# Work-class underwater ROV

**Who needs it and why**
- Our offshore inspection group builds its own equipment. It needs a tethered, remotely operated underwater vehicle to inspect, survey and carry tools.
- Six a year, for our own vessels.

**Work**
- Seawater to 500 m, IP68; air and water from -5 to 40 °C.
- Payload 60 kg.
- Thrust of at least 1.8 kN ahead, and 1.4 kN sideways and vertically.
- A colour and a low-light camera that turn 120° to each side and tilt 80° up and down.
- If power or signal is lost, it rises by itself, with or without payload.

**Limits**
- Standing on deck with the tether slack: 2.2 m long, 1.5 m wide, 1.7 m high.
- 750 kg in air without payload.
- 16 kW at most, on a 240 V DC main supply, to suit the spares we hold.

**What it must fit**
- Surface supply: three-phase, 400 Hz, 1,600 V.
- Tether: 20 mm diameter, with three phases, a screen and a fibre. It can pull with 1.6 kN from either side.
- Ship's crane: one hook, or a 6.5 t shackle to EN 13889 with a 36.5 mm jaw. Allow for twice the loaded weight.

**Safety and service**
- An earth fault or a leak takes the power off the whole vehicle.
- The crew can change any thruster or electronic unit at sea with hand tools, without taking the vehicle apart.

**Cost and maker**
- €250,000 a vehicle, and €30,000 in all for special tooling.
- The maker is a fabrication and machine shop. It lays up no glass laminate and casts no lead.

## Design

## What the sea, the hook and the tether ask

- Pressure at 500 m: 1,025 × 9.81 × 500 = 5.0 MPa.
- Lift: I expect 680 kg, so (680 + 60) × 9.81 × 2 = 14.5 kN on one hook.
- Tether: 1.6 kN sideways.

The layout has three tiers: a float on top, a frame with thrusters and housings, and a skid with a payload deck. Buoyancy above weight keeps it upright.

## Thrust in every direction, inside 2.2 × 1.5 m

An ideal ducted propeller gives T = (4ρAP²)^⅓. The 252 mm stern duct at 4.7 kW gives 1.65 kN and the 220 mm canted duct at 2.3 kW gives 0.94 kN. I count on 60 to 65% of that: 1.08 and 0.57 kN.

| Choice | Taken | Alternative | Why it loses |
|---|---|---|---|
| Side and vertical thrust | four thrusters canted 45°: 4 × 0.57 × 0.707 = 1.6 kN each way, less what they lose astern | two upright, two across | 1.14 kN, under 1.4 |
| Their place | in recesses in the float, motors crossing under its keel | wholly outboard of the 780 mm float | about 600 mm more a side: 2.0 m wide |
| Stern pair | beside the aft canted motors | behind them | about 2,225 mm long |
| Motors | oil-filled, 0.5 bar over the sea | dry | the shaft seal would hold 50 bar; the standard one takes 12 |
| Frame | aluminium, about 90 kg | stainless steel, two thirds of the wall | about 88 kg more: 768 kg |
| Tether lead | arm that lies flat | fixed mast of the same length | stands 2.24 m high |

Two of the small thrusters would give only 1.14 kN ahead, so the stern pair is larger. Port and starboard propellers are of opposite hands, so their torques cancel.

## Direct drive and the camera head

The stern propellers need 28 N m from 30 N m motors, the canted ones 12 from 13. No reducer is needed if tests confirm those torques, which are only 7 to 8% under the rating; a finer pitch would lower them. At a 45 N m peak, even the 14.5 mm left under the shaft's keyway sees only 75 MPa in torsion. A double-row 3205 bearing takes thrust both ways.

Each canted motor is clamped above its stator, so the sea cools the winding. A stern collar covers 50 of the stator's 130 mm. The winding's heat there is still to be worked out; if it is too much, a longer motor tube must let the collar clear the stator.

Pan and tilt are bought units of 14 N m. The cameras lie on the tilt axis, so mainly their plate is out of balance: at most 0.41 kg × 40 mm, or about 0.2 N m. Pan turns about an upright axis and lifts nothing.

## A float the shop can make

The core is syntactic foam: 58% spheres at 0.18 g/cm³ in a binder at 0.6, or 0.356 in all. About 413 l lifts 413 × (1.025 − 0.356) = 276 kg. A laminated skin is out, so a polyethylene skin is rotationally moulded and the core cast inside. Its mould is welded from sheet steel, which suits the tooling budget better than a machined one.

Twenty lead blocks and two ingots weigh about 50 kg in water. A payload takes the place of lead. Two blocks of the float's foam, each 100 × 160 × 125 mm, come with the vehicle for a payload of solid steel: they go where the two stacks of lead stood, on the same bolts. They aren't in the model yet.

## Getting the load past the float

The float must not carry the crane's load. Two 15 mm cheeks stand on it, and two M16 ties run through it to the cross beams.

- The 35 mm lift spool passes the shackle's jaw. With 14.5 kN at its middle over 92 mm it sees 334 N m / 2,927 mm³ = 114 MPa, against 205.
- The tether arm and the lift eyes share a 35 mm pin. A side pull at the arm's tip makes 1.4 kN m, which bends the pin to about 98 MPa.
- I estimate 145 MPa in the cheeks, against 240; this is still to be tested.
- The weak spot is the tie sleeves. Alone, the worst would see 2.3 kN × 510 mm = 1.2 kN m, over twice what it bears. They have 4 mm of play in the float, then lean on it, and the float leans on its rails.

The arm rises by 87° and pushes the lift eye aside, so it can follow a pull from above.

## Dry electronics

Power and control electronics sit in separate 220 mm cans; the transformer has a third, filled with oil. One can of the same total bore area would need a 346 mm bore, and its caps would grow from 32 to 55 mm thick.

Between its caps, where it is 9.5 mm at its thinnest, the can sees 5.0 × 108.5 / 9.5 = 57 MPa. A cap sees 61 MPa, and about twice that at the edge of a port, against 240. Screwed wedges press each electronics tray's edges to the can wall through thermal pads, to pass up to 600 W.

At 240 V, 16 kW is 67 A, hence 80 A fuses. Full ahead takes about 11 kW and full vertical thrust 10 kW, so the control holds their sum to 15.2, which leaves 0.8 for lamps and instruments.

## Materials and processes at six a year

| Pieces | Material | Process, and what it asks |
|---|---|---|
| Frame, legs, skid | aluminium 6061-T6 | stock tube, sawn, drilled and welded in jigs; closed tubes get flood holes |
| Ears, lugs, shelves | 6061-T6 | laser cut, flat |
| Bay, tether arm, camera brackets | aluminium 5052-H32 | laser cut and bent, 9 mm inside radius |
| Cans, caps, motor housings | 6061-T6 | turned; 15° lead-ins for O-rings |
| Saddles, collars, termination box | 6061-T6 | milled |
| Lift eyes; pins and shafts | stainless steel 316 | laser cut; turned |
| Propellers | aluminium A356 | investment cast, bore reamed |
| Ducts | PVC | turned from thick pipe, no mould |
| Runners, deck; bumpers | HDPE | routed; milled |
| Float skin | HDPE | rotationally moulded in one piece |

Polyethylene moves with heat. A runner's end screws are 435 mm from the middle of their row: 435 × 0.00018 × 22.5 K = 1.8 mm. Holes of 14 mm round 10 mm spacers allow 2 mm; less the aluminium's own growth, that suits runners fitted at 11 to 24 °C.

Motors, drivers, seals, bearings, connectors, cameras, sonar, lamps and lead ballast are bought.

## Tether, leads and hoses

The tether runs inside the arm, down a 140 mm well in the float, round a service loop over the cans and into an oil-filled termination box. A grip at the arm's tip takes its pull. Each voltage has its own connector shell or insert, so no lead fits a socket of another voltage. Two compensators feed the oil hoses. Bonds join housings, thrusters, bay, frame and skid to four zinc anodes.

## Assembly and service

1. Weld frame and skid; fit runners and deck.
2. Close the cans, strap them in the bay, hang it in the frame and bolt the frame to the legs.
3. Fit the stern thrusters, bumpers, lamps and sensors.
4. Lower the float over the tie sleeves and add the lift beam.
5. Slide in the canted thrusters, fit the camera head, terminate the tether, fill with oil and trim in water.

A canted thruster slides out through its recess once its saddle cap is off. Power and control trays draw out through 232 mm hatches.

## Check against the brief

The transformer's hatch, with the lower bay and the longer legs and bow guard that it asks for, is not yet in the model that follows, and holds up its release.

| Target | Verdict |
|---|---|
| 500 m, IP68 | to be tested; about 120 MPa at worst in cans and caps, against 240 |
| -5 to 40 °C | to be tested; full power only in water |
| 60 kg payload | to be tested: it replaces about 50 kg of lead, as weighed in water, and four M10 bolts through the deck hold it at its place on the centre line, with the altimeter's lead to the compensators led round it. Twice its weight, 1,177 N, bends the deck between its bearers to about 7 MPa; sideways and 100 mm up, it pulls 589 N on a bolt, or 1.1 MPa under a 30 mm washer. HDPE bears about 22 for a short time; its creep at 40 °C is to be worked out |
| Thrust | to be tested; 2.16 kN ahead, 1.6 kN sideways and vertically before losses astern: to rise, all four canted thrusters run astern, and must keep 87% of their thrust |
| Cameras | met: ±135° and ±90°, against 120° and 80°, but looking ahead the bow guard crosses the view about 43 to 63° down, and the bow bar and float close it from about 63° up; whether that hides too much is a question for the buyer |
| Rises by itself | to be tested, with 3 to 4 kg of lift expected when empty, so the tether must be nearly weightless in water, and its weight is still to be asked for; a solid steel payload alone would leave it about neutral: at 60 × (1 − 1.025 / 7.85) = 52 kg in water it outweighs the lead by 2, so 4 l of foam, which lifts 4 × 0.669 = 2.7 kg, goes on with it |
| Size | met: 1,985 × 1,280 × 1,511 mm, against 2,200 × 1,500 × 1,700, and 1,561 high on the longer legs that the transformer's hatch asks for |
| 750 kg | not shown yet: 680 kg is an estimate, 9% under; all masses, with oil, leads and hoses, are to be added up and the first vehicle weighed |
| 16 kW, 240 V DC | met: the thrusters are held to 15.2 kW, and 3 A more, or 0.7 kW, feed lamps and instruments, for 15.9 in all |
| Surface supply and tether | met: 1,600 V transformer, gland for 15 to 21 mm |
| Hook at twice the weight | to be tested: 114 MPa in the spool, against 205; the ties see about 180 MPa from their 90 N m of tightening alone, and the lift adds to that, up to 7,260 N / 157 mm² = 46 MPa; plain 316 yields at 205, so they are of A4-70 rod, which bears 450 |
| 1.6 kN side pull | not shown: a tie sleeve alone would fail, so the share that float, pads and rails take is to be worked out before release, then tested; if it is too small, the sleeves must be thicker |
| Power off at a fault | to be tested: an earth fault or a leak opens the breaker or contactor at the surface; the 240 V rail's monitor can't see past the converter, so the 48 and 24 V rails each have one of their own in the control can, which opens the same contactor |
| Exchange at sea | met for thrusters, if the spares are kept filled with oil; to be tested for drivers and control units, whose rear caps are undone in a gap of 161 mm; missed for the transformer, whose can has no hatch: the bay needs one, with an anode and two lead ports moved aside, and must hang 50 mm lower, on legs and bow guard as much longer, as the fore lift tie ends 40 mm below the can's top; the fore canted thrusters come out first, and drawing its 38 kg by hand is to be tested |
| Cost and tooling | not costed; stock tube, turned ducts and the sheet-steel mould help, but the vehicle is to be priced against €250,000, and mould, wax dies and jigs against €30,000, before release |

design.py (build123d, millimetres) builds the pieces and their assembly, and ends with product, the parts list, where each made piece names the folder of its shop programs. Its other words: bodies: what moves as one, the first standing still; joins: how the copies of a body hold; joints: a tree, each at 0 in the pose drawn; after: joints that move first; holds_by: the pair that keeps a setting, or hand, or load; stops: copies that meet at the end of a range; cables: drawn only; order: each copy with the way it comes from, and how far; show: about six seconds of the product at work; carries: the load of its use; yearly: how many are made in a year; spec: the ratings, loads, sizes and flows of such a product; drives: what moves each axis; tools: tool points with their payload; balances: it walks, flies, swims or balances; tolerances: datums, sizes and fits that matter, by piece. Part 1 of 5:

FILE: design.py
"""Phoenix light-work ROV: a float, a welded main frame with six ducted thrusters, and a skid.

+x is aft, -y is port, and the runners stand on z = 0. The lift eye is on the z axis.
"""
from collections import namedtuple
from dataclasses import dataclass
from functools import cache
from math import acos, asin, atan2, copysign, cos, degrees, hypot, pi, radians, sin, tan

from build123d import *


PORT, STARBOARD = -1, 1
SIDES = (PORT, STARBOARD)
FORE, AFT = -1, 1
ENDS = (FORE, AFT)
X, Y, Z = Vector(1, 0, 0), Vector(0, 1, 0), Vector(0, 0, 1)
ON_FLOOR = (Align.CENTER, Align.CENTER, Align.MIN)
PITCH = {3: 0.5, 4: 0.7, 5: 0.8, 6: 1, 8: 1.25, 10: 1.5, 12: 1.75, 16: 2, 20: 2.5}  # ISO 261, coarse
CLEAR = {3: 3.4, 4: 4.5, 5: 5.5, 6: 6.6, 8: 9, 10: 11, 12: 13.5, 16: 17.5}  # ISO 273, medium
SINK = {6: 13.6, 8: 18}  # countersinks for ISO 10642
# 1/2-20, 5/8-18 and 3/4-16 UNF, M24 x 1.5 and M32 x 1.5 ports in plain turned or milled faces: all that screws into them has its O-ring in a groove under its hexagon
PORT_D, LINK_PORT_D, BIG_PORT_D, HIGH_PORT_D, GLAND_PORT_D = 12.7, 15.875, 19.05, 24, 32
PORT_PITCH = {PORT_D: 1.27, LINK_PORT_D: 1.411, BIG_PORT_D: 1.588, HIGH_PORT_D: 1.5, GLAND_PORT_D: 1.5}
STUD_L = {PORT_D: 14, LINK_PORT_D: 18, BIG_PORT_D: 21, HIGH_PORT_D: 21, GLAND_PORT_D: 15}  # of what screws into them
RIVET_NUT_D, RIVET_NUT_HEAD, RIVET_NUT_L, RIVET_NUT_PLAIN = 9, 11.5, 16, 7  # M6, countersunk, where a tube's wall is too thin to tap
CREEP_HOLE, CREEP_SPACER = 14, (6.4, 10)  # long pieces of polyethylene grow and shrink round steel spacers, which take their screws' preload
PLATE, THIN_PLATE = 12, 6
TUBE_R, VENT_D = 3, 8
SLEEVE_D, SLEEVE_WALL = {8: 14, 10: 16, 12: 18}, 2.5  # welded through box tubes where bolts pass

# ---- Float
FLOAT_L, FLOAT_W, KEEL_W = 1800, 780, 340
KEEL_Z, FLOAT_TOP = 855, 1285
KNEE_Z = KEEL_Z + (FLOAT_W - KEEL_W) / 2
SHOULDER_R, KNEE_R, KEEL_R, END_R = 70, 50, 30, 22
RECESS_W, RECESS_DEEP, RECESS_R = 280, 178, 12  # deep: from the thruster's axis to the crown
WELL_D, WELL_WALL, WELL_R = 160, 10, 8  # the tether's way through the middle
SKIN, POST_HOLE, POUR_HOLE, POUR_X, PLUG_FLANGE = 6, 38, 50, -200, (64, 3)
# The core is a composite syntactic foam for 500 m: macrospheres, packed dry, and a pourable microsphere epoxy between them; g/cm3
SPHERE_SHARE, SPHERE_DENSITY, BINDER_DENSITY = 0.58, 0.18, 0.6
FOAM_DENSITY = SPHERE_SHARE * SPHERE_DENSITY + (1 - SPHERE_SHARE) * BINDER_DENSITY
CURE_SHRINK = 0.3  # the core draws back from the skin as it cures, and grips the well
RAIL_PAD, RAIL_GAP = (60, 40, 15), 12  # squeezed by 20%, the pads keep the float up against the lift beam
# Shims on each tie sleeve take up the moulding's and the frame's tolerance: none to seven, picked to end 4 below the top of the float as it lies loose on the pads
FLOAT_SHIM, FLOAT_SHIMS = 2, 4
SLEEVE_TOP = FLOAT_TOP - FLOAT_SHIMS * FLOAT_SHIM

# ---- Thruster places. The canted motors cross under the keel, so each starboard one stands inboard of its port mate.
STERN_X, STERN_Y, STERN_Z = 582, 310, 700  # x: the motor tube's tail end
CANT, CROSSING_Z, CANT_TAIL = 45, 655, 88  # tail: how far the tube runs on past the crossing
CANT_X = {PORT: 725, STARBOARD: 605}
# Each has a saddle of its own, above the stator, so that the sea cools the winding
SADDLE_UP, SADDLE_H, SADDLE_BACK, SADDLE_GAP = 120, 60, 100, 1  # up: along the motor from the crossing; h: from the back to the motor's axis
SADDLE_X = CANT_X[STARBOARD] - SADDLE_H
DOWEL_D, DOWEL_L, DOWEL_IN = 8, 14, 4  # from the saddle's cap into the motor tube, against thrust and torque

# ---- Main frame
BEAM, BEAM_WALL, BEAM_L, BEAM_Y, BEAM_Z = 130, 5, 1860, 550, 710
BEAM_IN, BEAM_OUT = BEAM_Y - BEAM / 2, BEAM_Y + BEAM / 2
BEAM_LOW, BEAM_TOP = BEAM_Z - BEAM / 2, BEAM_Z + BEAM / 2
HOLE_D, HOLE_PITCH, FIRST_HOLE = 70, 160, -625
SIDE_HOLES = [FIRST_HOLE + i * HOLE_PITCH for i in range(9)]
TOP_HOLES = [x + HOLE_PITCH / 2 for x in SIDE_HOLES[:-1]]
INNER_HOLES = [x for i, x in enumerate(SIDE_HOLES) if i != 7]  # none where the aft cross beam lands
KEYHOLE_X, KEYHOLE_END, KEYHOLE_W = -745, -875, 24
CROSS_OUT = SADDLE_X - PLATE
CROSS_X, CROSS_IN = CROSS_OUT - BEAM / 2, CROSS_OUT - BEAM
CROSS_HOLES, LEAD_HOLE_D = (160, 325), 80
CROSS_DRAIN_Y = BEAM_IN - 30  # a drain at each end of a cross beam's floor
TIE_PLATE, TIE_HOLE, TIE_SLEEVE_D = 100, 18, 30  # the lift ties are tightened to 90 N m on sleeves that reach through the float
TIE_SLEEVE_HOLE = TIE_SLEEVE_D + 0.5  # a side pull bends the sleeves, so they stand unwelded in the cross beams, on the tie plates
BAR, BAR_WALL, BOW_X, BOW_Z, STRINGER_Y = 60, 4, -832, 740, 405
BOW_TAB = (60, 45)
STRUT_W, STRUT_H, STRUT_X, STRUT_RISE = 80, 40, 315, 50
RAIL_W, RAIL_H, RAIL_WALL = 60, 30, 3
RAIL_L = {PORT: 1150, STARBOARD: 910}
SHELF_L, SHELF_W, SHELF_TAPER, GUSSET, GUSSET_HOLE = 200, 95, 35, 150, 60
EAR_L, EAR_H, EAR_X, EAR_INSET, EAR_HOLE, EAR_HOLES = 130, 45, 860, 12, 14, 44
BUMPER_T, BUMPER_H, BUMPER_R = 25, 125, 10
BUMPER_FROM = {FORE: 790, AFT: 780}
BUMPER_NOSE = {FORE: 30, AFT: 95}
BUMPER_SLIT, BUMPER_SLIT_DEEP = 16, 24  # down the middle of a stern bumper's nose
BUMPER_CORNERS = [(x, z) for x in (815, 905) for z in (-38, 38)]
BUMPER_SCREWS = {FORE: BUMPER_CORNERS + [(845, 0), (875, 0)], AFT: BUMPER_CORNERS}

# ---- Legs, skid and bow guard
LEG, LEG_WALL, HEAD_Y, LEG_KNEE_Z = 80, 4, 540, 555
RUNNER_T, RUNNER_W, RUNNER_ENDS = 20, 90, (-520, 570)
SKID_Y, SKID_TOP = 415, RUNNER_T + LEG
FOOT_X = {FORE: -478, AFT: 545}
RAKE = {FORE: 0, AFT: 32}
SKID_ENDS, FLOOD_X, FLOOD_D, LEG_DRAIN_D, LEG_DRAIN_Z = (-524, 575), -345, 44, 25, 225
RUNNER_SCREWS = (-450, -150, 150, 420)
LUG_L, LUG_H, LUG_T, LEG_BOLTS, LEG_BOLT_DROP = 100, 65, 8, 40, 38
LEG_SHIM, BAY_SHIM, SHIM_W = 2, 4, 40  # shims are picked within 2 mm of these, to take up the weldments' tolerance
LEG_GRIP = LEG + 2 * (LEG_SHIM + LUG_T)
BEARER, BEARER_WALL, BEARER_Z, BEARER_Y = 50, 3, 155, 190
GUARD_W, GUARD_H, GUARD_X, GUARD_Y, GUARD_KNEE_Z, GUARD_FOOT_Y, GUARD_Z, GUARD_VENT_Y = 75, 50, -828, 570, 500, 478, 160, 130
DECK_T, DECK_W, DECK_ENDS = 15, 730, (-505, 605)
DECK_Z = BEARER_Z + BEARER / 2 + DECK_T
DECK_SCREWS = [(x, s * BEARER_Y) for x in (-260, 40, 340) for s in SIDES]
WEIGHT_X, WEIGHT_L, WEIGHT_W, WEIGHT_H, WEIGHT_TAPER = -130, 570, 26, 55, 190
BAND_W, BAND_T, TIE_T, BAND_GROOVE = 10, 0.8, 1.5, (14, 3)
WEIGHT_BANDS, SKID_TIES, DECK_TIES, LEG_TIES = (5, 225), (-300, 115, 468), (-330, -140, -70, 45, 130), (170, 290)

# ---- Lift beam and tether arm
CHEEK_L, CHEEK_H, CHEEK_END, CHEEK_Y, CHEEK_R = 1020, 160, 48, 60, 420  # h: to the apex before rounding
CHEEK_T = 15  # the cheeks have no web, and take the tether's side pull across their thickness
CHEEK_HOLES = ((105, 72, 50), (208, 60, 42), (298, 48, 35), (378, 38, 28))  # x, height, diameter
PIVOT_UP, PIVOT_D, EYE_UP, EYE_PIN_D, EYE_R, EYE_Y, EYE_HEAD_D = 80, 35, 190, 25, 36, 58, 44  # the pivot is sized for the tether's side pull at the arm's tip; y: the eyes' outer faces
EYE_L, EYE_WASHER = EYE_UP - PIVOT_UP, (PIVOT_D + 0.5, 52, 1.5)  # the washers keep the steel eyes off the cheeks
SPOOL_D, SPOOL_WALL, SPOOL_L = 35, 4.5, 2 * (EYE_Y - PLATE)  # for a hook or a 6.5 t shackle (EN 13889, jaw 36.5); hands the load to the pin's ends
TRUNNION_L, TRUNNION_H, TRUNNION_UP = 50, 55, 25
ARM_L, ARM_W, ARM_H, ARM_T, ARM_BEND_R = 875, 86, 48, 6, 9
ARM_TOP, ARM_EAR_R, ARM_EAR_X = 60, 32, 430  # from the pivot
ARM_HUB_D, BUSH_D, BUSH_L, BUSH_FLANGE = 50, 41, 30, 2
KEEPER_AT, KEEPER_D, KEEPER_L, KEEPER_THREAD = (490, 22), 10, ARM_W - 2 * ARM_T, 15  # a cross bar that keeps the tether up in the arm
PAD_X, PAD_SCREWS, TETHER_D = 815, 56, 20
CLAMP, CLAMP_SCREW_Y = (76, 56, 32), 20
REST_X, REST_DROP = CROSS_X + TRUNNION_L / 2, PIVOT_UP - TRUNNION_H
ARM_DROOP = degrees(atan2(REST_DROP, REST_X) + asin((ARM_TOP - ARM_H) / hypot(REST_X, REST_DROP)))
# The eyes swing on the arm's pin until the lift pin's head lands on a cheek. The arm pushes them aside, and so lines up with a pull from above
CHEEK_DROP = PIVOT_UP - CHEEK_H + CHEEK_R / cos(atan2(CHEEK_H - CHEEK_END, CHEEK_L / 2))  # from the pivot down to the centre of the cheek's crown
EYE_SWING = degrees(acos(((CHEEK_R + EYE_HEAD_D / 2) ** 2 - EYE_L ** 2 - CHEEK_DROP ** 2) / (2 * EYE_L * CHEEK_DROP)))
ARM_LIFT = ARM_DROOP + degrees(acos((ARM_TOP + SPOOL_D / 2) / EYE_L)) + EYE_SWING


# ---- Thrusters: z runs from the motor tube's tail end to the propeller. All that is inside
@dataclass(frozen=True)
class Size:
    name: str
    d: float  # motor tube
    length: float
    gap_d: float  # the stator's bore
    duct_d: float  # at its fullest
    duct_bore: float
    duct_l: float
    duct_lead: float  # from the inlet to the spider
    pitch: float  # of the propeller
    torque: float  # N m
    rpm: float
    grams: tuple  # stator, rotor

    @property
    def seat(self):
        return self.d - 2 * MOTOR_WALL

    @property
    def tip(self):
        return self.length + NOSE_L


MOTOR_WALL, STOCK_STEP, FLANGE, SPIGOT, SPIGOT_PLAY = 10, 3, 12, 14, 0.14  # the hard anodising takes 0.08 of the play
STACK_Z, STACK_L, END_TURNS, AIR_GAP = 28, 130, 12, 1
STACK_END = STACK_Z + STACK_L
CORD, GROOVE_W, GROOVE_DEEP = 3.53, 4.8, 2.75  # ISO 3601 O-rings, squeezed by 22%; sizes 233, 246 and 264 are drawn as stretched on
LEAD_IN, LEAD_IN_ANGLE = 4, 15  # ISO 3601-2, at each bore that an O-ring enters
CHAMBER_L, CHAMBER_FLOOR, CAP_HOLLOW, CAP_WALL, WIRE_WAY_D = 30, 4, 10, 8, 14  # the wiring chamber behind the tail bearing, shut off from all that turns
NOSE_L, NOSE_D, NOSE_CONE, PILOT_D, SPIDER_PCD = 70, 70, 30, 46, 58
THRUST_BEARING, TAIL_BEARING = (25, 52, 20.6), (15, 32, 9)  # 3205, 6002
SEAL, SEAL_HEAD, SEAL_WELL_D, SEAL_BACK_D = (22, 37, 7.5), (22, 36, 21.5), 40, 31  # mechanical face seal with an EN 12756 seat; both parts go in from outside
NOSE_SEAT, TAIL_SEAT = THRUST_BEARING[1] + 0.01, TAIL_BEARING[1] + 0.02  # the outer rings slide in, and the tail's floats
BEARING_BACK, TAIL_BEARING_Z = 36, 3  # back: from the nose's tip
SEAL_OVERSIZE, BELLOWS_GRIP, SLIP = 0.2, 0.6, 0.05  # the seal's rubber cup in its seat and its bellows on the shaft; the spider's play a side on the nose and in the duct
WAVE_SPRING = (24.4, 31.6, 0.4, 3)  # bore, outside, strip, waves
SHAFT_BAR, ROTOR_SEAT, PROP_SEAT, SHAFT_THREAD_L, PRESS = 30, 25, 18, 24, 0.01
SEAT_PLAYS = (0.04, 0.03)  # of the shaft in the rotor and in the propeller
SHAFT_CLIP, BORE_CLIP = (23.9, 1.2, 1.3), (55, 2, 2.15)  # DIN 471 and 472: groove diameter, clip, groove width
ROTOR_KEY, PROP_KEY = (8, 7, 4, 50), (6, 6, 3.5, 32)  # DIN 6885: width, height, depth in the shaft, length
HUB_D, HUB_L, HUB_GAP, HUB_WASHER_T, BLADES, TIP_GAP, BLADE_EDGE = 44, 50, 5, 4, 6, 3, 1.6
SEAL_FACE = SEAL_HEAD[2] + HUB_WASHER_T - HUB_GAP  # from the nose's tip; the hub washer sets the seal's working length
BLADE_ROWS = ((0, 18, 15.5), (0.25, 21, 10.5), (0.5, 25, 6.5), (0.75, 29, 4.5), (1, 31, 3.5))  # span, width, depth
BLADE_ROOT = 15
SPIDER_ARMS, SPIDER_ARM_W, CAP_SCREWS = 3, 12, 4
TAIL_PORTS, TAIL_EARTH = ((-14, 0), (20, 0)), (0, -26)  # lead and oil
STERN = Size("Stern", 140, 190, 82, 296, 252, 185, 30, 250, 30, 1600, (5200, 4200))  # about 110 kgf for 28 N m
CANTED = Size("Canted", 100, 440, 54, 250, 220, 158, 14, 170, 13, 1800, (2600, 1500))  # about 58 kgf for 12 N m
COLLAR_X, COLLAR_L, COLLAR_T, COLLAR_EAR, COLLAR_EAR_H, COLLAR_REACH = 650, 50, 10, 30, 22, 168  # ear: beyond the tube
COLLAR_BOLT_OUT, COLLAR_SCREWS = 19, [(x, y) for x in (-14, 14) for y in (108, 150)]
COLLAR_TOP = BEAM_TOP - PLATE - STERN_Z

# ---- Equipment bay; all that is in it
BAY_W, BAY_LOW, BAY_HIGH, BAY_T, BAY_BEND_R = 880, 400, 640, THIN_PLATE, 9
BAY_HALF = CROSS_IN - BAY_SHIM - BAY_T
BAY_BOLTS, HANGER_Y, HANGER_W, HANGER_TOP = (180, 230), 205, 100, 740
BAY_PORT_Y, BAY_PORT_Z, BAY_PORT_D = {FORE: 105, AFT: 135}, 465, 56
HATCH_D, HATCH_BROW = 232, (370, 20)  # both trays draw out through the fore end with their cans in place; brow: its reach and height over the hatches
FLOOR_PORT_X, FLOOR_PORT_Y, FLOOR_PORT_D, TETHER_PORT = 350, 135, 64, (330, 300)
FLOOR_PORTS = [(x, s * FLOOR_PORT_Y) for x in (-FLOOR_PORT_X, 0, FLOOR_PORT_X) for s in SIDES] + [TETHER_PORT]
ANODE, ANODE_AT, ANODE_SCREWS = (200, 60, 22), {FORE: (0, 560), AFT: (110, 535)}, 100
ANODE_PLATE, ANODE_PLATE_X, ANODE_EARTH = (250, 50, 8), 200, (113, 0)  # welded to the main frame and to the skid
OUTER_EARTH, INNER_EARTH, PORT_CANS_EARTH = (60, 435), {FORE: (110, 610), AFT: (330, 600)}, (-270, 600)  # y and z of the studs on the bay's ends
CAN_D, CAN_BORE, CAN_L, CAN_PITCH, CAN_SPIGOT, CAN_PORT_R, CAN_PLAY = 220, 200, 440, 270, 20, 70, 0.18  # the hard anodising takes 0.08 of the play
CAN_HONED, CAN_SEAT, CAN_THREAD = 198, 217, 20  # the bore between the caps; the grooves in which cradle and strap hold it lengthwise; the screws' depth
CRADLE_T, CRADLE_L, CRADLE_H, CRADLE_X, CRADLE_BOLTS = 30, 850, 118, 140, (-405, -135, 135, 405)
STRAP_H, STRAP_T = 55, 9
CAN_Z = BAY_LOW + BAY_T + CRADLE_H + SADDLE_GAP
INLET_AT, VENT_AT, CAP_EARTH = (0, -28), (0, -CAN_PORT_R), (-38, -28)  # on the caps
TRAY_T = {"Power tray": 25, "Control tray": PLATE}
TRAY_W, TRAY_L, TRAY_TAPER, TRAY_R = 178, 365, 1 / 30, 8  # w: at the cap; taper: of each edge
TRAY_WAYS, TRAY_WAY_D, TRAY_EARTH, TRAY_DOWEL = ((36, -62), (36, 62)), 30, (60, 77), (6, 20)
# Once the tube is on, a screw draws a wedge in along each edge of a tray, with 1.5 N m. The two centre the tray, and squeeze their pads by 20% on the honed bore.
# The gap under a wedge's head gives 0.27 of take-up either way
WEDGE_H, WEDGE_FROM, WEDGE_GAP, WEDGE_HEAD, WEDGE_REACH, WEDGE_SCREW_Y, WEDGE_HOLE = 70, 20, 8, 8, 54, 64, 8
PAD_T, PAD_SQUEEZE, PAD_L, PAD_W = 1.5, 0.3, 330, 66
WEDGE_R, WEDGE_END = CAN_HONED / 2 - PAD_T + PAD_SQUEEZE, TRAY_L + WEDGE_GAP + WEDGE_HEAD
BRACKET, BRACKET_T, BRACKET_L, BRACKET_SCREW, BRACKET_SCREWS = 30, 5, 80, 19, (24, 56)  # screws: apart in the cap, and in the tray
TAB_L, TAB_T = 10, 4  # the fixing tabs of bought modules


@dataclass(frozen=True)
class Unit:
    """A bought module on a tray. Its tabs lie along the tray, or across it."""
    size: tuple
    x: float
    y: float = 0
    across: bool = False

    @property
    def place(self):
        return Pos(self.x, self.y) * Rot(0, 0, 90 * self.across)

    def end(self, end):
        return self.x + end * self.size[self.across] / 2

    def side(self, side):
        return self.y + side * self.size[not self.across] / 2


DRIVER, SMALL_UNIT = (88, 70, 36), (60, 30, 28)
DRIVERS = [Unit(DRIVER, x, s * 40) for x in (88, 198, 308) for s in SIDES]
INLET_FUSES, RECTIFIER, CAPACITORS = Unit((64, 60, 40), 48, across=True), Unit((60, 56, 30), 113, across=True), Unit((110, 130, 62), 213, across=True)
CONTACTOR, CONVERTER, MULTIPLEXER = Unit((60, 64, 56), 322), Unit((150, 110, 40), 110), Unit((130, 100, 36), 283)
PRECHARGE, FUSES = (Unit(SMALL_UNIT, CONTACTOR.x, s * 55) for s in SIDES)
MONITOR, DISCHARGE = (Unit(SMALL_UNIT, 102, s * 58) for s in SIDES)
RAIL_MONITORS = [Unit(SMALL_UNIT, 307, s * 40) for s in SIDES]  # on the control tray, for the 48 V and the 24 V rail
UNDER_TRAYS = {"Power tray": {"Inlet fuse holder": INLET_FUSES, "Rectifier": RECTIFIER, "Capacitor bank": CAPACITORS, "Contactor": CONTACTOR, "Precharge relay": PRECHARGE,
                              "Fuse holder": FUSES, "Insulation monitor": MONITOR, "Discharge relay": DISCHARGE},
               "Control tray": {"Converter": CONVERTER, "Multiplexer": MULTIPLEXER}}
BOARD_X, BOARD, BOARD_LIFT = 170, (160, 100, 1.6), 10
BOARD_HOLES = [(x, s * 45) for x in (-75, 0, 75) for s in SIDES]
INSTRUMENTS = ("heading unit", "altimeter", "low-light camera", "colour camera", "sonar")  # each on a supply port of its own
BOARD_PLUGS = {"pan": (-58, -40), "link": (-71, -21), "supply": (-71, 0), "lamp switch": (-71, 12), "dimmer": (-71, 26), "tilt": (-58, 40), "telemetry": (-15, -42),
               "leak probe": (14, -42), "rail monitors": (40, 42), **{name: (72, 16 * (i - 2)) for i, name in enumerate(INSTRUMENTS)}}
LEAK_PROBE_DROP, LEAK_PROBE_H = 88, 6
TRANSFORMER_D, TRANSFORMER_L, TRANSFORMER_GAP = 190, 260, 50

# ---- On the deck and at the bow
# The termination box stands on its side at the starboard edge, so that its lid is worked on from outboard. Its own x runs forward, and its y up
BOX, BOX_AT, BOX_WALL, BOX_FLOOR, BOX_R, BOX_PORT_Z = (320, 180, 90), (-48, 250), 24, 14, 14, 56
LID_T, LID_SCREW_INSET, LID_GROOVE_W, LID_GROOVE_INSET, GLAND_Z = PLATE, 9, 5, 19, 40
LID_SCREWS = [(x, s * (BOX[1] / 2 - LID_SCREW_INSET)) for x in (-140, -70, 0, 70, 140) for s in SIDES] + [(e * (BOX[0] / 2 - LID_SCREW_INSET), 0) for e in ENDS]
BOX_FEET = [(x, z) for x in (-105, 105) for z in (20, 70)]
BOX_PORTS, BOX_OIL_Y, EARTH_AT = ((-42, HIGH_PORT_D), (0, PORT_D), (42, PORT_D)), 45, (-60, -45)  # power, telemetry, bleed plug
TERMINALS, TERMINALS_AT, SPLICE_TRAY, SPLICE_TRAY_AT = (80, 50, 36), (35, -35), (110, 56, 14), (35, 32)
COMPENSATOR, COMPENSATORS_AT, FOOT_SCREWS, FOOT_THREAD = (200, 150, 98), ((470, 260), (-100, -260)), 80, 15
LID_THREAD = 120
MANIFOLD, MANIFOLD_AT, MANIFOLD_PITCH = (170, 40, 40), (-290, -325), 25
# Stacks of 2 kg blocks level the vehicle in water, where it rises with about 4 kg. With a payload, blocks come off or go to the aft places.
# The payload's own place lies at the centre of all the lead that it stands in for
TRIM_BLOCK, TRIM_BOLTS, PAYLOAD_AT = (100, 140, 12.5), 80, (-250, 0)
PAYLOAD_BOLTS = (100, 240)  # four M10, through the deck
TRIM_STACKS = {(-430, -280): 10, (-430, 280): 10, (470, -280): 0, (470, 70): 0}
ALTIMETER, ALTIMETER_AT = (50, 110), (-395, 0)
LAMP, LAMP_PLATE, LAMP_ARM_X, LAMP_Z = (52, 85), 8, 915, 522
BOW_LAMP_Y, GUARD_LAMP_Y, LAMP_TAB = 300, 240, (70, 125, 95)  # tab: width, length, to the lamp
SONAR, SONAR_Y = (70, 150), 370
COMPASS, COMPASS_Y = (60, 70), -370  # far from the transformer and the motors, and lined up by its two screws
ROTATOR_D, ROTATOR_L, ROTATOR_FOOT, ROTATOR_SCREWS = 76, 100, (120, 80, 8), (100, 60)
OUTPUT_D, OUTPUT_T, OUTPUT_GAP, OUTPUT_SCREWS = 56, 12, 0.5, 28
ROTATOR_H = ROTATOR_L + OUTPUT_GAP + OUTPUT_T
PAN_X, PAN_Z = -680, GUARD_Z - GUARD_H / 2  # at any pan and tilt, the head stays behind the front of the bow guard
YOKE_W, YOKE_BACK, YOKE_BEND_R, TILT_UP = 80, 35, 9, 108
CAMERA, CAMERA_Y, CAMERA_SCREWS = (62, 120), (65, 135), 100  # y: to port of the tilt output
CAMERA_AXIS = CAMERA[0] / 2 + 6


# ======== Helpers
def at(origin, z_dir=Z, x_dir=None):
    """A place, by its origin and the way that its z axis points."""
    z_dir = Vector(z_dir).normalized()
    if x_dir is None:
        x_dir = X if abs(z_dir.X) < 0.9 else Y
    return Location(Plane(origin=origin, x_dir=x_dir, z_dir=z_dir))


def way(place, direction=Z):
    """A direction of a place, in the product."""
    return (place * Pos(direction)).position - place.position


def ring(radius, count, start=0):
    return [(radius * cos(radians(start + 360 * i / count)), radius * sin(radians(start + 360 * i / count))) for i in range(count)]


def grid(length, width):
    return [(e * length / 2, s * width / 2) for e in ENDS for s in SIDES]


def both_sides(half):
    """The corners of an outline that is symmetric about its second axis."""
    return half + [(-c[0], *c[1:]) for c in reversed(half)]


def chamfered(rows):
    """Corners (r, z), or (r, z, chamfer), as plain points."""
    points = []
    for before, row, after in zip([rows[-1], *rows], rows, [*rows[1:], rows[0]]):
        corner = Vector(row[:2])
        points += [corner + (Vector(p[:2]) - corner).normalized() * row[2] for p in (before, after)] if len(row) > 2 else [corner]
    return [(p.X, p.Y) for p in points]


def half_section(*rows):
    """The sketch that a turned piece is revolved from."""
    with BuildSketch(Plane.XZ) as sketch:
        with BuildLine():
            Polyline(*chamfered(rows), close=True)
        make_face()
    return sketch.sketch


def mouth(r, z, inward):
    """The two corners of the cone that leads an O-ring into a bore, from the face at z."""
    return [(r + LEAD_IN * tan(radians(LEAD_IN_ANGLE)), z), (r, z + inward * LEAD_IN)]


def groove(inner_d, outer_d, z, width):
    return half_section((inner_d / 2, z), (outer_d / 2, z), (outer_d / 2, z + width), (inner_d / 2, z + width))


@dataclass(frozen=True)
class Drilled:
    """A hole that starts at a point of a face. Tapped holes are drawn at the thread's diameter."""
    start: tuple
    along: tuple
    d: float
    depth: float
    tapped: bool = False
    blind: bool = False
    sink: float = 0
    reamed: bool = False

    @property
    def pitch(self):
        return {**PITCH, **PORT_PITCH}.get(self.d, 0)

    @property
    def core(self):
        return round(self.d - self.pitch, 1) if self.tapped else self.d

    @property
    def core_depth(self):
        return self.depth + 3 * self.pitch * self.blind * self.tapped

    def section(self):
        r, core = self.d / 2, self.core / 2
        mouth = [(self.sink / 2 + 2, -2), (r, self.sink / 2 - r)] if self.sink else [(r, -2)]
        point = [(core, self.depth), (core, self.core_depth)] * self.tapped + [(0, self.core_depth + core * tan(radians(31)))]
        end = [(r, self.depth), *point] if self.blind else [(r, self.depth + 1), (0, self.depth + 1)]
        return half_section((0, -2), *mouth, *end)


@cache
def drill(hole):
    with BuildPart() as tool:
        revolve(hole.section(), Axis.Z)
    return tool.part.moved(at(hole.start, hole.along))


def drills(holes):
    return [drill(hole) for hole in holes]


def down(points, z, d, depth, **kind):
    return [Drilled((x, y, z), (0, 0, -1), d, depth, **kind) for x, y in points]


def up(points, z, d, depth, **kind):
    return [Drilled((x, y, z), (0, 0, 1), d, depth, **kind) for x, y in points]


# ======== Tubes of the frame
@dataclass(frozen=True)
class Member:
    """A length of box tube from a to b. Its width lies along 'across'; its ends are cut square to two normals."""
    w: float
    h: float
    wall: float
    a: Vector
    b: Vector
    across: Vector
    cuts: tuple = (None, None)

    @property
    def length(self):
        return (self.b - self.a).length

    @property
    def place(self):
        axis = (self.b - self.a).normalized()
        return at(self.a, axis, self.across - axis * self.across.dot(axis))

    def normal(self, end):
        """The cut's normal in the piece, pointing along the tube."""
        n = Z if self.cuts[end] is None else way(self.place.inverse(), self.cuts[end])
        return n / n.Z

    def vents(self, *places, faces=(1,)):
        return [Drilled((f * self.w / 2, 0, z % self.length), (-f, 0, 0), VENT_D, self.wall) for z in places for f in faces]

    def floods(self, inset):
        """A tube that lies level is vented above and below, so that it keeps neither air nor water."""
        return self.vents(inset, -inset, faces=SIDES)

    def through(self, point, along, d, **kind):
        """A hole through one wall, given in the product."""
        here = self.place.inverse()
        return Drilled(tuple((here * Pos(point)).position), tuple(way(here, along)), d, self.wall, **kind)


def tube(member, holes=()):
    with BuildPart() as part:
        with BuildSketch(Plane.XY.offset(-member.w)):
            RectangleRounded(member.w, member.h, TUBE_R)
            Rectangle(member.w - 2 * member.wall, member.h - 2 * member.wall, mode=Mode.SUBTRACT)
        extrude(amount=member.length + 2 * member.w)
        split(bisect_by=Plane((0, 0, 0), z_dir=member.normal(0)), keep=Keep.TOP)
        split(bisect_by=Plane((0, 0, member.length), z_dir=member.normal(1)), keep=Keep.BOTTOM)
        if holes:
            add(drills(holes), mode=Mode.SUBTRACT)
    return part.part


def box_beam(length, size=BEAM, wall=BEAM_WALL):
    """Square tube along x, about its middle."""
    with BuildPart() as part:
        with BuildSketch(Plane.YZ):
            RectangleRounded(size, size, TUBE_R)
            Rectangle(size - 2 * wall, size - 2 * wall, mode=Mode.SUBTRACT)
        extrude(amount=length / 2, both=True)
    return part.part


def side_beam_holes(side):
    return [Drilled((e * x, side * BEAM / 2, z), (0, -side, 0), RIVET_NUT_D, BEAM_WALL, sink=RIVET_NUT_HEAD) for e in ENDS for x, z in BUMPER_SCREWS[e]]


def make_side_beam(side):
    with BuildPart() as part:
        add(box_beam(BEAM_L))
        for places, face in ((SIDE_HOLES, side), (INNER_HOLES, -side)):
            with BuildSketch(Plane.XZ):
                with Locations([(x, 0) for x in places]):
                    Circle(HOLE_D / 2)
            extrude(amount=BEAM, dir=Y * face, mode=Mode.SUBTRACT)
        with BuildSketch():
            with Locations([(x, 0) for x in (KEYHOLE_X, *TOP_HOLES)]):
                Circle(HOLE_D / 2)
            with Locations(((KEYHOLE_X + KEYHOLE_END) / 2, 0)):
                SlotCenterToCenter(KEYHOLE_X - KEYHOLE_END, KEYHOLE_W)
        extrude(amount=BEAM, mode=Mode.SUBTRACT)
        add(drills(side_beam_holes(side)), mode=Mode.SUBTRACT)
    return part.part


CROSS_BEAM_HOLES = [Drilled((0, 0, f * BEAM / 2), (0, 0, -f), TIE_SLEEVE_HOLE, BEAM_WALL) for f in SIDES] + [
    Drilled((s * y, f * BEAM / 2, 0), (0, -f, 0), SLEEVE_D[10], BEAM_WALL) for y in BAY_BOLTS for s in SIDES for f in SIDES] + [
    Drilled((s * CROSS_DRAIN_Y, 0, -BEAM / 2), (0, 0, 1), VENT_D, BEAM_WALL) for s in SIDES]


def make_cross_beam():
    with BuildPart() as part:
        add(box_beam(2 * BEAM_IN))
        with BuildSketch():
            with Locations([(s * y, 0) for y in CROSS_HOLES for s in SIDES]):
                Circle(HOLE_D / 2)
        extrude(amount=BEAM, mode=Mode.SUBTRACT)
        with BuildSketch(Plane.XZ):  # ways for the thrusters' leads
            with Locations([(s * STERN_Y, STERN_Z - BEAM_Z) for s in SIDES]):
                Circle(LEAD_HOLE_D / 2)
        extrude(amount=BEAM, both=True, mode=Mode.SUBTRACT)
        add(drills(CROSS_BEAM_HOLES), mode=Mode.SUBTRACT)
    return part.part


def slope_normal(side):
    """Out of the float's sloping face."""
    return Vector(0, side, -1).normalized()


def cant_axis(side):
    return Vector(0, side * sin(radians(CANT)), cos(radians(CANT)))


def saddle_centre(side, end):
    return Vector(end * CANT_X[side], 0, CROSSING_Z) + cant_axis(side) * SADDLE_UP


def saddle_post(end):
    """Carries a port thruster's saddle out past the starboard motor"""
    centre = saddle_centre(PORT, end)
    return Member(STRUT_W, STRUT_H, BAR_WALL, Vector(end * SADDLE_X, centre.Y, centre.Z), centre - X * end * SADDLE_H, slope_normal(PORT))


def strut(side, end):
    foot = Vector(end * STRUT_X, side * STRINGER_Y, BEAM_LOW + BAR)
    rise = Vector(0, -side * cos(radians(STRUT_RISE)), sin(radians(STRUT_RISE)))
    n = slope_normal(side)
    length = (RAIL_GAP + RAIL_H - (foot - Vector(0, side * KEEL_W / 2, KEEL_Z)).dot(n)) / rise.dot(n)
    return Member(STRUT_W, STRUT_H, BAR_WALL, foot, foot + rise * length, X * -side, (Z, n))


def rail(side):
    top = strut(side, AFT).b - slope_normal(side) * RAIL_H / 2
    a, b = (Vector(e * RAIL_L[side] / 2, top.Y, top.Z) for e in ENDS)
    return Member(RAIL_W, RAIL_H, RAIL_WALL, a, b, Vector(0, side, 1))


def stringer(side):
    return Member(BAR, BAR, BAR_WALL, *(Vector(e * CROSS_IN, side * STRINGER_Y, BEAM_LOW + BAR / 2) for e in ENDS), -Z)


def leg_point(side, end, y, z):
    return Vector(FOOT_X[end] + (z - SKID_TOP) * tan(radians(RAKE[end])), side * y, z)


def leg_members(side, end):
    """The leaning leg, and the head on it that stands under the side beam."""
    foot, knee, top = leg_point(side, end, SKID_Y, SKID_TOP), leg_point(side, end, HEAD_Y, LEG_KNEE_Z), leg_point(side, end, HEAD_Y, BEAM_LOW)
    mitre = (knee - foot).normalized() + (top - knee).normalized()
    across = Vector(cos(radians(RAKE[end])), 0, -sin(radians(RAKE[end]))) * (1 if end == AFT else -side)
    return Member(LEG, LEG, LEG_WALL, foot, knee, across, (Z, mitre)), Member(LEG, LEG, LEG_WALL, knee, top, across, (mitre, Z))


def leg_bolts(side, end):
    return [leg_point(side, end, HEAD_Y, BEAM_LOW - LEG_BOLT_DROP) + X * e * LEG_BOLTS / 2 for e in ENDS]


def head_holes(side, end):
    head = leg_members(side, end)[1]
    return [head.through(p + Y * f * LEG / 2, Y * -f, SLEEVE_D[12]) for p in leg_bolts(side, end) for f in SIDES] + head.vents(-12 if end == FORE else -40)


def aft_leg_holes(side):
    leg = leg_members(side, AFT)[0]
    inboard = way(leg.place, Y) * (-1 if way(leg.place, Y).Y * side > 0 else 1)
    centre = leg.a + (leg.b - leg.a) * (LEG_DRAIN_Z - SKID_TOP) / (LEG_KNEE_Z - SKID_TOP)
    return leg.vents(310, 360) + [leg.through(centre + inboard * LEG / 2, -inboard, LEG_DRAIN_D)]


def deck_cross(end):
    """Between the inner faces of a pair of legs."""
    legs = [leg_members(side, end)[0] for side in SIDES]
    normals = [way(leg.place, Y) * (1 if way(leg.place, Y).Y * side > 0 else -1) for leg, side in zip(legs, SIDES)]
    middle = leg_point(1, end, 0, BEARER_Z)
    tips = [middle + Y * (((leg.a - middle).dot(n) - LEG / 2) / n.Y) for leg, n in zip(legs, normals)]
    return Member(BEARER, BEARER, BEARER_WALL, *tips, -Z, tuple(normals))


def deck_bearer(side):
    tips = [Vector(deck_cross(e).a.X - e * BEARER / 2, side * BEARER_Y, BEARER_Z) for e in ENDS]
    return Member(BEARER, BEARER, BEARER_WALL, *tips, -Z)


def skid(side):
    tips = [Vector(x, side * SKID_Y, RUNNER_T + LEG / 2) for x in SKID_ENDS]
    return Member(LEG, LEG, LEG_WALL, *tips, -Z, (None, Vector(cos(radians(RAKE[AFT])), 0, -sin(radians(RAKE[AFT])))))


def guard_members(side):
    foot, knee, top = (Vector(GUARD_X, side * y, z) for y, z in ((GUARD_FOOT_Y, GUARD_Z), (GUARD_Y, GUARD_KNEE_Z), (GUARD_Y, BEAM_LOW)))
    rise = (knee - foot).normalized()
    return (Member(GUARD_W, GUARD_H, BEARER_WALL, foot, knee, X * -side, (rise + Y * side, rise + Z)),
            Member(GUARD_W, GUARD_H, BEARER_WALL, knee, top, X * -side, (rise + Z, None)))


GUARD_BAR = Member(GUARD_W, GUARD_H, BEARER_WALL, *(guard_members(s)[0].a for s in SIDES), X, tuple(guard_members(s)[0].cuts[0] for s in SIDES))
BOW_BAR = Member(BAR, BAR, BAR_WALL, *(Vector(BOW_X, s * BEAM_IN, BOW_Z) for s in SIDES), -Z)
COMPASS_FEET = [(GUARD_X, COMPASS_Y + s * FOOT_SCREWS / 2, GUARD_Z + GUARD_H / 2) for s in SIDES]

# Each sawn tube with its holes. Closed ones are vented at top and bottom, so that they flood and the sea cannot crush them
TUBES = {
    "Float strut": (strut(PORT, AFT), strut(PORT, AFT).vents(90, -70)),
    "Port float rail": (rail(PORT), []),
    "Starboard float rail": (rail(STARBOARD), []),
    "Stringer": (stringer(PORT), stringer(PORT).floods(30) + [stringer(PORT).through(strut(PORT, e).a, -Z, VENT_D) for e in ENDS]),  # the struts drain into it
    "Saddle post": (saddle_post(FORE), saddle_post(FORE).floods(30)),
    "Bow bar": (BOW_BAR, BOW_BAR.floods(40)),
    "Guard head": (guard_members(PORT)[1], guard_members(PORT)[1].vents(-15)),
    "Guard leg": (guard_members(PORT)[0], []),
    "Guard bar": (GUARD_BAR, [GUARD_BAR.through((GUARD_X, y, GUARD_Z + f * GUARD_H / 2), Z * -f, d)
                              for y, d in ((SONAR_Y, SLEEVE_D[8]), *[(s * GUARD_VENT_Y, VENT_D) for s in SIDES]) for f in SIDES]
                  + [GUARD_BAR.through(p, -Z, RIVET_NUT_D, sink=RIVET_NUT_HEAD) for p in COMPASS_FEET]),
    "Fore leg": (leg_members(PORT, FORE)[0], leg_members(PORT, FORE)[0].vents(40)),
    "Fore leg head": (leg_members(PORT, FORE)[1], head_holes(PORT, FORE)),
    "Port aft leg": (leg_members(PORT, AFT)[0], aft_leg_holes(PORT)),
    "Starboard aft leg": (leg_members(STARBOARD, AFT)[0], aft_leg_holes(STARBOARD)),
    "Port aft leg head": (leg_members(PORT, AFT)[1], head_holes(PORT, AFT)),
    "Starboard aft leg head": (leg_members(STARBOARD, AFT)[1], head_holes(STARBOARD, AFT)),
    "Fore deck cross tube": (deck_cross(FORE), deck_cross(FORE).floods(50)),
    "Aft deck cross tube": (deck_cross(AFT), deck_cross(AFT).floods(90)),
    "Deck bearer": (deck_bearer(PORT), deck_bearer(PORT).floods(40) + [
        deck_bearer(PORT).through((x, y, BEARER_Z + BEARER / 2), -Z, RIVET_NUT_D, sink=RIVET_NUT_HEAD) for x, y in DECK_SCREWS if y < 0]),
}
SKID_HOLES = [skid(PORT).through((x, -SKID_Y, RUNNER_T), Z, RIVET_NUT_D, sink=RIVET_NUT_HEAD) for x in RUNNER_SCREWS]
SKID_HOLES += [skid(PORT).through((FOOT_X[e], -SKID_Y, SKID_TOP), -Z, VENT_D) for e in ENDS]  # the legs drain into the skid tubes


def make_tube(name):
    return tube(*TUBES[name])


SLEEVES = {"Bay sleeve": (SLEEVE_D[10], SLEEVE_WALL, BEAM), "Leg sleeve": (SLEEVE_D[12], SLEEVE_WALL, LEG), "Sonar sleeve": (SLEEVE_D[8], SLEEVE_WALL, GUARD_H),
           "Tie sleeve": (TIE_SLEEVE_D, (TIE_SLEEVE_D - TIE_HOLE) / 2, SLEEVE_TOP - BEAM_LOW)}


def round_tube(d, wall, length):
    with BuildPart() as part:
        with BuildSketch():
            Circle(d / 2)
            Circle(d / 2 - wall, mode=Mode.SUBTRACT)
        extrude(amount=-length)
    return part.part


def make_sleeve(name):
    return round_tube(*SLEEVES[name])


def make_skid_tube():
    with BuildPart() as part:
        add(tube(skid(PORT), SKID_HOLES))
        with BuildSketch(Plane.YZ):
            with Locations((0, FLOOD_X - SKID_ENDS[0])):
                Circle(FLOOD_D / 2)
        extrude(amount=-LEG, mode=Mode.SUBTRACT)
    return part.part


# ======== Plates of the frame
def outline(corners, radius=0):
    """A sketch through corners (x, y), or (x, y, radius) where one has a radius of its own."""
    with BuildSketch() as sketch:
        with BuildLine():
            Polyline(*[c[:2] for c in corners], close=True)
        make_face()
        for x, y, r in [(*c, radius)[:3] for c in corners]:
            if r:
                fillet(sketch.vertices().sort_by_distance((x, y, 0))[0], r)
    return sketch.sketch


def plate(corners, thickness, cutouts=(), holes=(), radius=0):
    """A flat plate on z = 0. Cutouts (x, y, d) are cut with the outline; holes are drilled."""
    with BuildPart() as part:
        with BuildSketch():
            add(outline(corners, radius))
            for x, y, d in cutouts:
                with Locations((x, y)):
                    Circle(d / 2, mode=Mode.SUBTRACT)
        extrude(amount=thickness, dir=Z)
        if holes:
            add(drills(holes), mode=Mode.SUBTRACT)
    return part.part


def oblong(length, width):
    return [(-length / 2, -width / 2), (length / 2, -width / 2), (length / 2, width / 2), (-length / 2, width / 2)]


PAN_PLATE_HOLES = down(grid(*ROTATOR_SCREWS), PLATE, 6, PLATE, tapped=True)
ANODE_POINTS = [(e * ANODE_SCREWS / 2, 0) for e in ENDS]
ANODE_PLATE_HOLES = down(ANODE_POINTS, ANODE_PLATE[2], 6, ANODE_PLATE[2], tapped=True) + down([ANODE_EARTH], ANODE_PLATE[2], 5, ANODE_PLATE[2], tapped=True)


def make_saddle_plate():
    """Spreads the load of two saddles over the cross beam's wall; drawn about the crossing"""
    return plate(both_sides([(150, 20), (150, 70), (70, 150), (40, BEAM_TOP - CROSSING_Z - TUBE_R)]), PLATE, radius=10)


def make_anode_plate():
    return plate(oblong(*ANODE_PLATE[:2]), ANODE_PLATE[2], holes=ANODE_PLATE_HOLES, radius=8)


def make_bow_tab():
    return plate([(-BOW_TAB[0] / 2, 0), (BOW_TAB[0] / 2, 0), (0, BOW_TAB[1], 6)], THIN_PLATE)


def make_tie_plate():
    return plate(oblong(TIE_PLATE, TIE_PLATE), PLATE, [(0, 0, TIE_HOLE)], radius=12)


def make_pan_plate():
    """Reaches aft from under the guard bar"""
    front, rear, half = GUARD_X - GUARD_W / 2 + 10 - PAN_X, ROTATOR_FOOT[0] / 2 + 5, ROTATOR_FOOT[1] / 2 + 5
    return plate([(front, -half), (rear, -half), (rear, half), (front, half)], PLATE, holes=PAN_PLATE_HOLES, radius=12)


def shelf_holes(side):
    return down([(COLLAR_X + x - CROSS_OUT, side * (STERN_Y + y - BEAM_IN)) for x, y in COLLAR_SCREWS], PLATE, CLEAR[8], PLATE, sink=SINK[8])


def make_shelf(side):
    """The gusset behind the aft cross beam, from which a stern thruster hangs."""
    corners = [(0, 0), (SHELF_L, 0), (SHELF_L, -side * 30, 10), (SHELF_L - SHELF_TAPER, -side * SHELF_W, 10), (0, -side * SHELF_W)]
    return plate(corners, PLATE, holes=shelf_holes(side))


def make_gusset():
    corners = [(0, 0), (GUSSET, 0), (GUSSET, 15), (15, GUSSET), (0, GUSSET)]
    return plate(corners, THIN_PLATE, [(GUSSET / 3, GUSSET / 3, GUSSET_HOLE)])


def make_tie_down_ear():
    corners = [(-EAR_L / 2, 0), (EAR_L / 2, 0), (EAR_L / 2 - 28, EAR_H, 16), (28 - EAR_L / 2, EAR_H, 16)]
    return plate(corners, THIN_PLATE, [(e * EAR_HOLES / 2, EAR_H / 2, EAR_HOLE) for e in ENDS])


def make_leg_lug():
    corners = [(-LUG_L / 2, 0), (LUG_L / 2, 0), (LUG_L / 2 - 6, LUG_H, 18), (6 - LUG_L / 2, LUG_H, 18)]
    return plate(corners, LUG_T, [(e * LEG_BOLTS / 2, LEG_BOLT_DROP, CLEAR[12]) for e in ENDS])


def make_leg_shim():
    return plate(oblong(LEG_BOLTS + 30, SHIM_W), LEG_SHIM, [(e * LEG_BOLTS / 2, 0, CLEAR[12]) for e in ENDS], radius=6)


def make_lamp_tab():
    width, length, reach = LAMP_TAB
    return plate([(-width / 2, 0), (width / 2, 0), (width / 2, length, 25), (-width / 2, length, 25)], LAMP_PLATE, [(0, reach, CLEAR[8])])


def make_lamp_arm():
    """Reaches from the side beam round the stern duct to a lamp; drawn about the thruster's axis."""
    reach, drop = BEAM_IN - STERN_Y, STERN_Z - LAMP_Z
    with BuildPart() as part:
        with BuildSketch():
            add(outline([(reach, -10), (reach, -105, 30), (70, -drop - 20, 30), (-20, -drop - 20, 15), (-20, -10)]))
            Circle(STERN.duct_d / 2 + 6, mode=Mode.SUBTRACT)
            with Locations((0, -drop)):
                Circle(CLEAR[8] / 2, mode=Mode.SUBTRACT)
        extrude(amount=LAMP_PLATE, dir=Z)
    return part.part


def bumper_holes(end):
    return [Drilled((x - BEAM_L / 2, BUMPER_T, z), (0, -1, 0), CLEAR[6], BUMPER_T, sink=SINK[6]) for x, z in BUMPER_SCREWS[end]]


def make_bumper(end):
    """Wraps the beam's outer corner, which is the origin: x runs out past its end, y away from its side."""
    tail, nose, r = BUMPER_FROM[end] - BEAM_L / 2, BUMPER_NOSE[end], BUMPER_R
    tip = [(15, BUMPER_T, 4 * r), (nose, -32, 2 * r), (nose, 12 - BEAM, 2 * r), (nose / 2, -BEAM, r)] if end == AFT else [(nose, BUMPER_T, r), (nose, -BEAM, r)]
    with BuildPart() as part:
        with Locations((0, 0, -BUMPER_H / 2)):
            add(plate([(tail, 0), (tail, BUMPER_T, r / 2), *tip, (0, -BEAM), (0, 0)], BUMPER_H))
        with Locations((-7, -7)):  # the cutter's relief for the beam's corner
            Cylinder(11, BUMPER_H, mode=Mode.SUBTRACT)
        if end == AFT:
            with BuildSketch():
                with Locations((nose, -BEAM / 2)):
                    SlotOverall(2 * BUMPER_SLIT_DEEP, BUMPER_SLIT)
            extrude(amount=BUMPER_H / 2, both=True, mode=Mode.SUBTRACT)
        add(drills(bumper_holes(end)), mode=Mode.SUBTRACT)
    return part.part


RUNNER_SINK = (26, 10)  # counterbore for ISO 4762 M6 on a DIN 440 washer

def make_runner():
    with BuildPart() as part:
        with BuildSketch():
            with Locations((sum(RUNNER_ENDS) / 2, 0)):
                RectangleRounded(RUNNER_ENDS[1] - RUNNER_ENDS[0], RUNNER_W, 6)
        extrude(amount=RUNNER_T)
        with Locations([Location((x, 0, 0), (180, 0, 0)) for x in RUNNER_SCREWS]):
            CounterBoreHole(CREEP_HOLE / 2, RUNNER_SINK[0] / 2, RUNNER_SINK[1])
        with Locations([(x, 0, 0) for x in WEIGHT_BANDS + SKID_TIES]):
            Box(BAND_GROOVE[0], 2 * RUNNER_W, BAND_GROOVE[1], align=ON_FLOOR, mode=Mode.SUBTRACT)
    return part.part


def foot_screws(place):
    return [(place[0] + e * FOOT_SCREWS / 2, place[1]) for e in ENDS]


DECK_UNIT_SCREWS = [p for place in (*COMPENSATORS_AT, MANIFOLD_AT, ALTIMETER_AT) for p in foot_screws(place)]
DECK_BOX_SCREWS = [(BOX_AT[0] - x, BOX_AT[1] + z) for x, z in BOX_FEET]
DECK_TRIM_HOLES = {(x, y + s * TRIM_BOLTS / 2): count for (x, y), count in TRIM_STACKS.items() for s in SIDES}
DECK_TRIM_BOLTS = [p for p, count in DECK_TRIM_HOLES.items() if count]
PAYLOAD_HOLES = [(PAYLOAD_AT[0] + x, PAYLOAD_AT[1] + y) for x, y in grid(*PAYLOAD_BOLTS)]
DECK_TIE_X, DECK_TIE_D = deck_cross(AFT).a.X - BEARER / 2, 13
DECK_DRAINS, DECK_DRAIN_D = [(-130, -80), (-130, 100), (330, -290), (330, 100), (300, 290)], 90


def make_deck():
    cutouts = [(*p, CREEP_HOLE) for p in DECK_SCREWS] + [(*p, CLEAR[6]) for p in DECK_UNIT_SCREWS + DECK_BOX_SCREWS] + [(*ALTIMETER_AT, ALTIMETER[0] + 2)]
    cutouts += [(DECK_TIE_X, y, DECK_TIE_D) for y in DECK_TIES] + [(*p, DECK_DRAIN_D) for p in DECK_DRAINS] + [(*p, CLEAR[10]) for p in DECK_TRIM_HOLES]
    cutouts += [(*p, CREEP_HOLE) for p in PAYLOAD_HOLES]
    return plate([(x + sum(DECK_ENDS) / 2, y) for x, y in oblong(DECK_ENDS[1] - DECK_ENDS[0], DECK_W)], DECK_T, cutouts, radius=15)


# ======== Float
def recess(side, end, grown=0):
    """The section of a thruster's recess, at the crossing."""
    with BuildSketch(Plane((end * CANT_X[side], 0, CROSSING_Z), x_dir=-slope_normal(side), z_dir=cant_axis(side))) as sketch:
        with Locations((RECESS_DEEP - RECESS_W, 0)):
            SlotOverall(2 * (RECESS_W + grown), RECESS_W + 2 * grown)
    return sketch.sketch


@cache
def float_body(inset):
    """The float's outside, or with an inset the room in its skin."""
    slant = inset * tan(radians(22.5))
    half = [(KEEL_W / 2 - slant, KEEL_Z + inset, KEEL_R - inset), (FLOAT_W / 2 - inset, KNEE_Z + slant, KNEE_R - inset),
            (FLOAT_W / 2 - inset, FLOAT_TOP - inset, SHOULDER_R - inset)]
    with BuildPart() as part:
        with BuildSketch(Plane.YZ):
            add(outline(both_sides(half)))
        extrude(amount=FLOAT_L / 2 - inset, both=True)
        fillet([e for f in part.faces().filter_by(Axis.X) for e in f.edges()], END_R - inset)
        for side in SIDES:
            for end in ENDS:
                extrude(recess(side, end, inset), FLOAT_L / 2, dir=cant_axis(side), mode=Mode.SUBTRACT)
                fillet(part.edges(Select.NEW), RECESS_R - inset)
    return part.part


FLOAT_WAYS = [(-CROSS_X, POST_HOLE), (0, WELL_D), (CROSS_X, POST_HOLE)]


def through_float(x, d, height=FLOAT_TOP - KEEL_Z):
    return Pos(x, 0, KEEL_Z) * Cylinder(d / 2, height, align=ON_FLOOR, mode=Mode.PRIVATE)


def make_float_skin():
    """The shop lays up no glass laminate, so the skin is rotationally moulded, in a mould of welded sheet steel"""
    with BuildPart() as part:
        add(float_body(0))
        add(float_body(SKIN), mode=Mode.SUBTRACT)
        add([through_float(x, d) for x, d in FLOAT_WAYS] + [through_float(POUR_X, POUR_HOLE, SKIN)], mode=Mode.SUBTRACT)
    return part.part


@cache
def make_float_core():
    """The skin is filled through the keel, round the well and two waxed rods, and weighed: the spheres are shaken down, then the binder is drawn in under vacuum"""
    with BuildPart() as part:
        add(float_body(SKIN + CURE_SHRINK))
        add([through_float(x, d) for x, d in FLOAT_WAYS], mode=Mode.SUBTRACT)
    return part.part


def make_tether_well():
    """A pipe with rounded mouths, welded into the skin."""
    with BuildPart() as part:
        add(round_tube(WELL_D, WELL_WALL, FLOAT_TOP - KEEL_Z))
        fillet(part.edges().filter_by(GeomType.CIRCLE).sort_by(SortBy.RADIUS)[:2], WELL_R)
    return part.part


def make_float_plug():
    (flange, height), r = PLUG_FLANGE, POUR_HOLE / 2
    with BuildPart() as part:
        revolve(half_section((0, -height), (flange / 2, -height, 1), (flange / 2, 0), (r, 0), (r, SKIN, 1), (0, SKIN)), Axis.Z)
    return part.part


def make_rail_pad():
    return plate(oblong(*RAIL_PAD[:2]), RAIL_PAD[2])


def make_float_shim():
    return make_ring(TIE_HOLE, TIE_SLEEVE_D, FLOAT_SHIM)


# ======== Lift beam and tether arm
TRUNNION_HOLES = down([(0, 0)], TRUNNION_H / 2, 16, TRUNNION_H, tapped=True) + [
    Drilled((0, s * CHEEK_Y, TRUNNION_UP - TRUNNION_H / 2), (0, -s, 0), 12, 27, tapped=True, blind=True) for s in SIDES]


def make_lift_cheek():
    corners = [(-CHEEK_L / 2, 0, 8), (CHEEK_L / 2, 0, 8), (CHEEK_L / 2, CHEEK_END, 14), (0, CHEEK_H, CHEEK_R), (-CHEEK_L / 2, CHEEK_END, 14)]
    cutouts = [(e * x, z, d) for x, z, d in CHEEK_HOLES for e in ENDS] + [(e * CROSS_X, TRUNNION_UP, CLEAR[12]) for e in ENDS]
    return plate(corners, CHEEK_T, cutouts + [(0, PIVOT_UP, PIVOT_D)])


def make_lift_eye(stock=0):
    """A link from the pivot, which is the origin, to the lift pin. With stock: as cut, before the pivot's hole is milled."""
    with BuildPart() as part:
        with BuildSketch():
            with Locations((0, EYE_L / 2)):
                SlotCenterToCenter(EYE_L, 2 * EYE_R, rotation=90)
            with Locations((0, EYE_L)):
                Circle((EYE_PIN_D + 0.6) / 2, mode=Mode.SUBTRACT)
            Circle(PIVOT_D / 2 - stock, mode=Mode.SUBTRACT)
        extrude(amount=PLATE)
    return part.part


def shoulder_pin(d, head, grip, thread, washer=0):
    """Its head bears on z = 0; the nut seats on the plate just before it would on the shoulder."""
    r, shank, tip = d / 2 - 0.03, grip - 0.5, grip + washer + 1.5 * thread + 2
    with BuildPart() as part:
        revolve(half_section((0, -10), (head / 2, -10, 1.5), (head / 2, 0, 0.5), (r, 0), (r, shank, 1), (thread / 2, shank), (thread / 2, tip, 1.5), (0, tip)), Axis.Z)
        revolve(groove(thread - 1.5 * PITCH[thread], thread, shank, 5), Axis.Z, mode=Mode.SUBTRACT)
    return part.part


def make_lift_pin():
    return shoulder_pin(EYE_PIN_D, EYE_HEAD_D, 2 * EYE_Y, 20, HEAVY_WASHER_20.t)


def make_lift_spool():
    return round_tube(SPOOL_D, SPOOL_WALL, SPOOL_L)


def make_pivot_pin():
    return shoulder_pin(PIVOT_D, EYE_HEAD_D, 2 * (CHEEK_Y + CHEEK_T), 20, HEAVY_WASHER_20.t)


def make_trunnion():
    with BuildPart() as part:
        Box(TRUNNION_L, 2 * CHEEK_Y, TRUNNION_H)
        add(drills(TRUNNION_HOLES), mode=Mode.SUBTRACT)
    return part.part


ARM_HUB_HOLE = ARM_HUB_D + 0.2
PAD_HOLES = down([(PAD_X + x, y) for x, y in grid(PAD_SCREWS, 2 * CLAMP_SCREW_Y)], ARM_TOP, CLEAR[6], ARM_T)
KEEPER_HOLES = [Drilled((KEEPER_AT[0], s * ARM_W / 2, KEEPER_AT[1]), (0, -s, 0), CLEAR[6], ARM_T) for s in SIDES]


def channel_section(width, height, thickness, radius):
    """An open-topped U that stands on y = 0."""
    with BuildSketch() as sketch:
        for inset, mode in ((0, Mode.ADD), (thickness, Mode.SUBTRACT)):
            with Locations((0, inset)):
                RectangleRounded(width - 2 * inset, 2 * height, radius + thickness - inset, align=(Align.CENTER, Align.MIN), mode=mode)
        Rectangle(width, height, align=(Align.CENTER, Align.MIN), mode=Mode.INTERSECT)
    return sketch.sketch


def arm_side():
    """The arm seen from the side, about its pivot."""
    low = ARM_TOP - ARM_H
    return [(-ARM_EAR_R, -ARM_EAR_R, 20), (ARM_EAR_R, -ARM_EAR_R, 20), (ARM_EAR_X, low, 20), (ARM_L, low, 6), (ARM_L, ARM_TOP), (-ARM_EAR_R, ARM_TOP)]
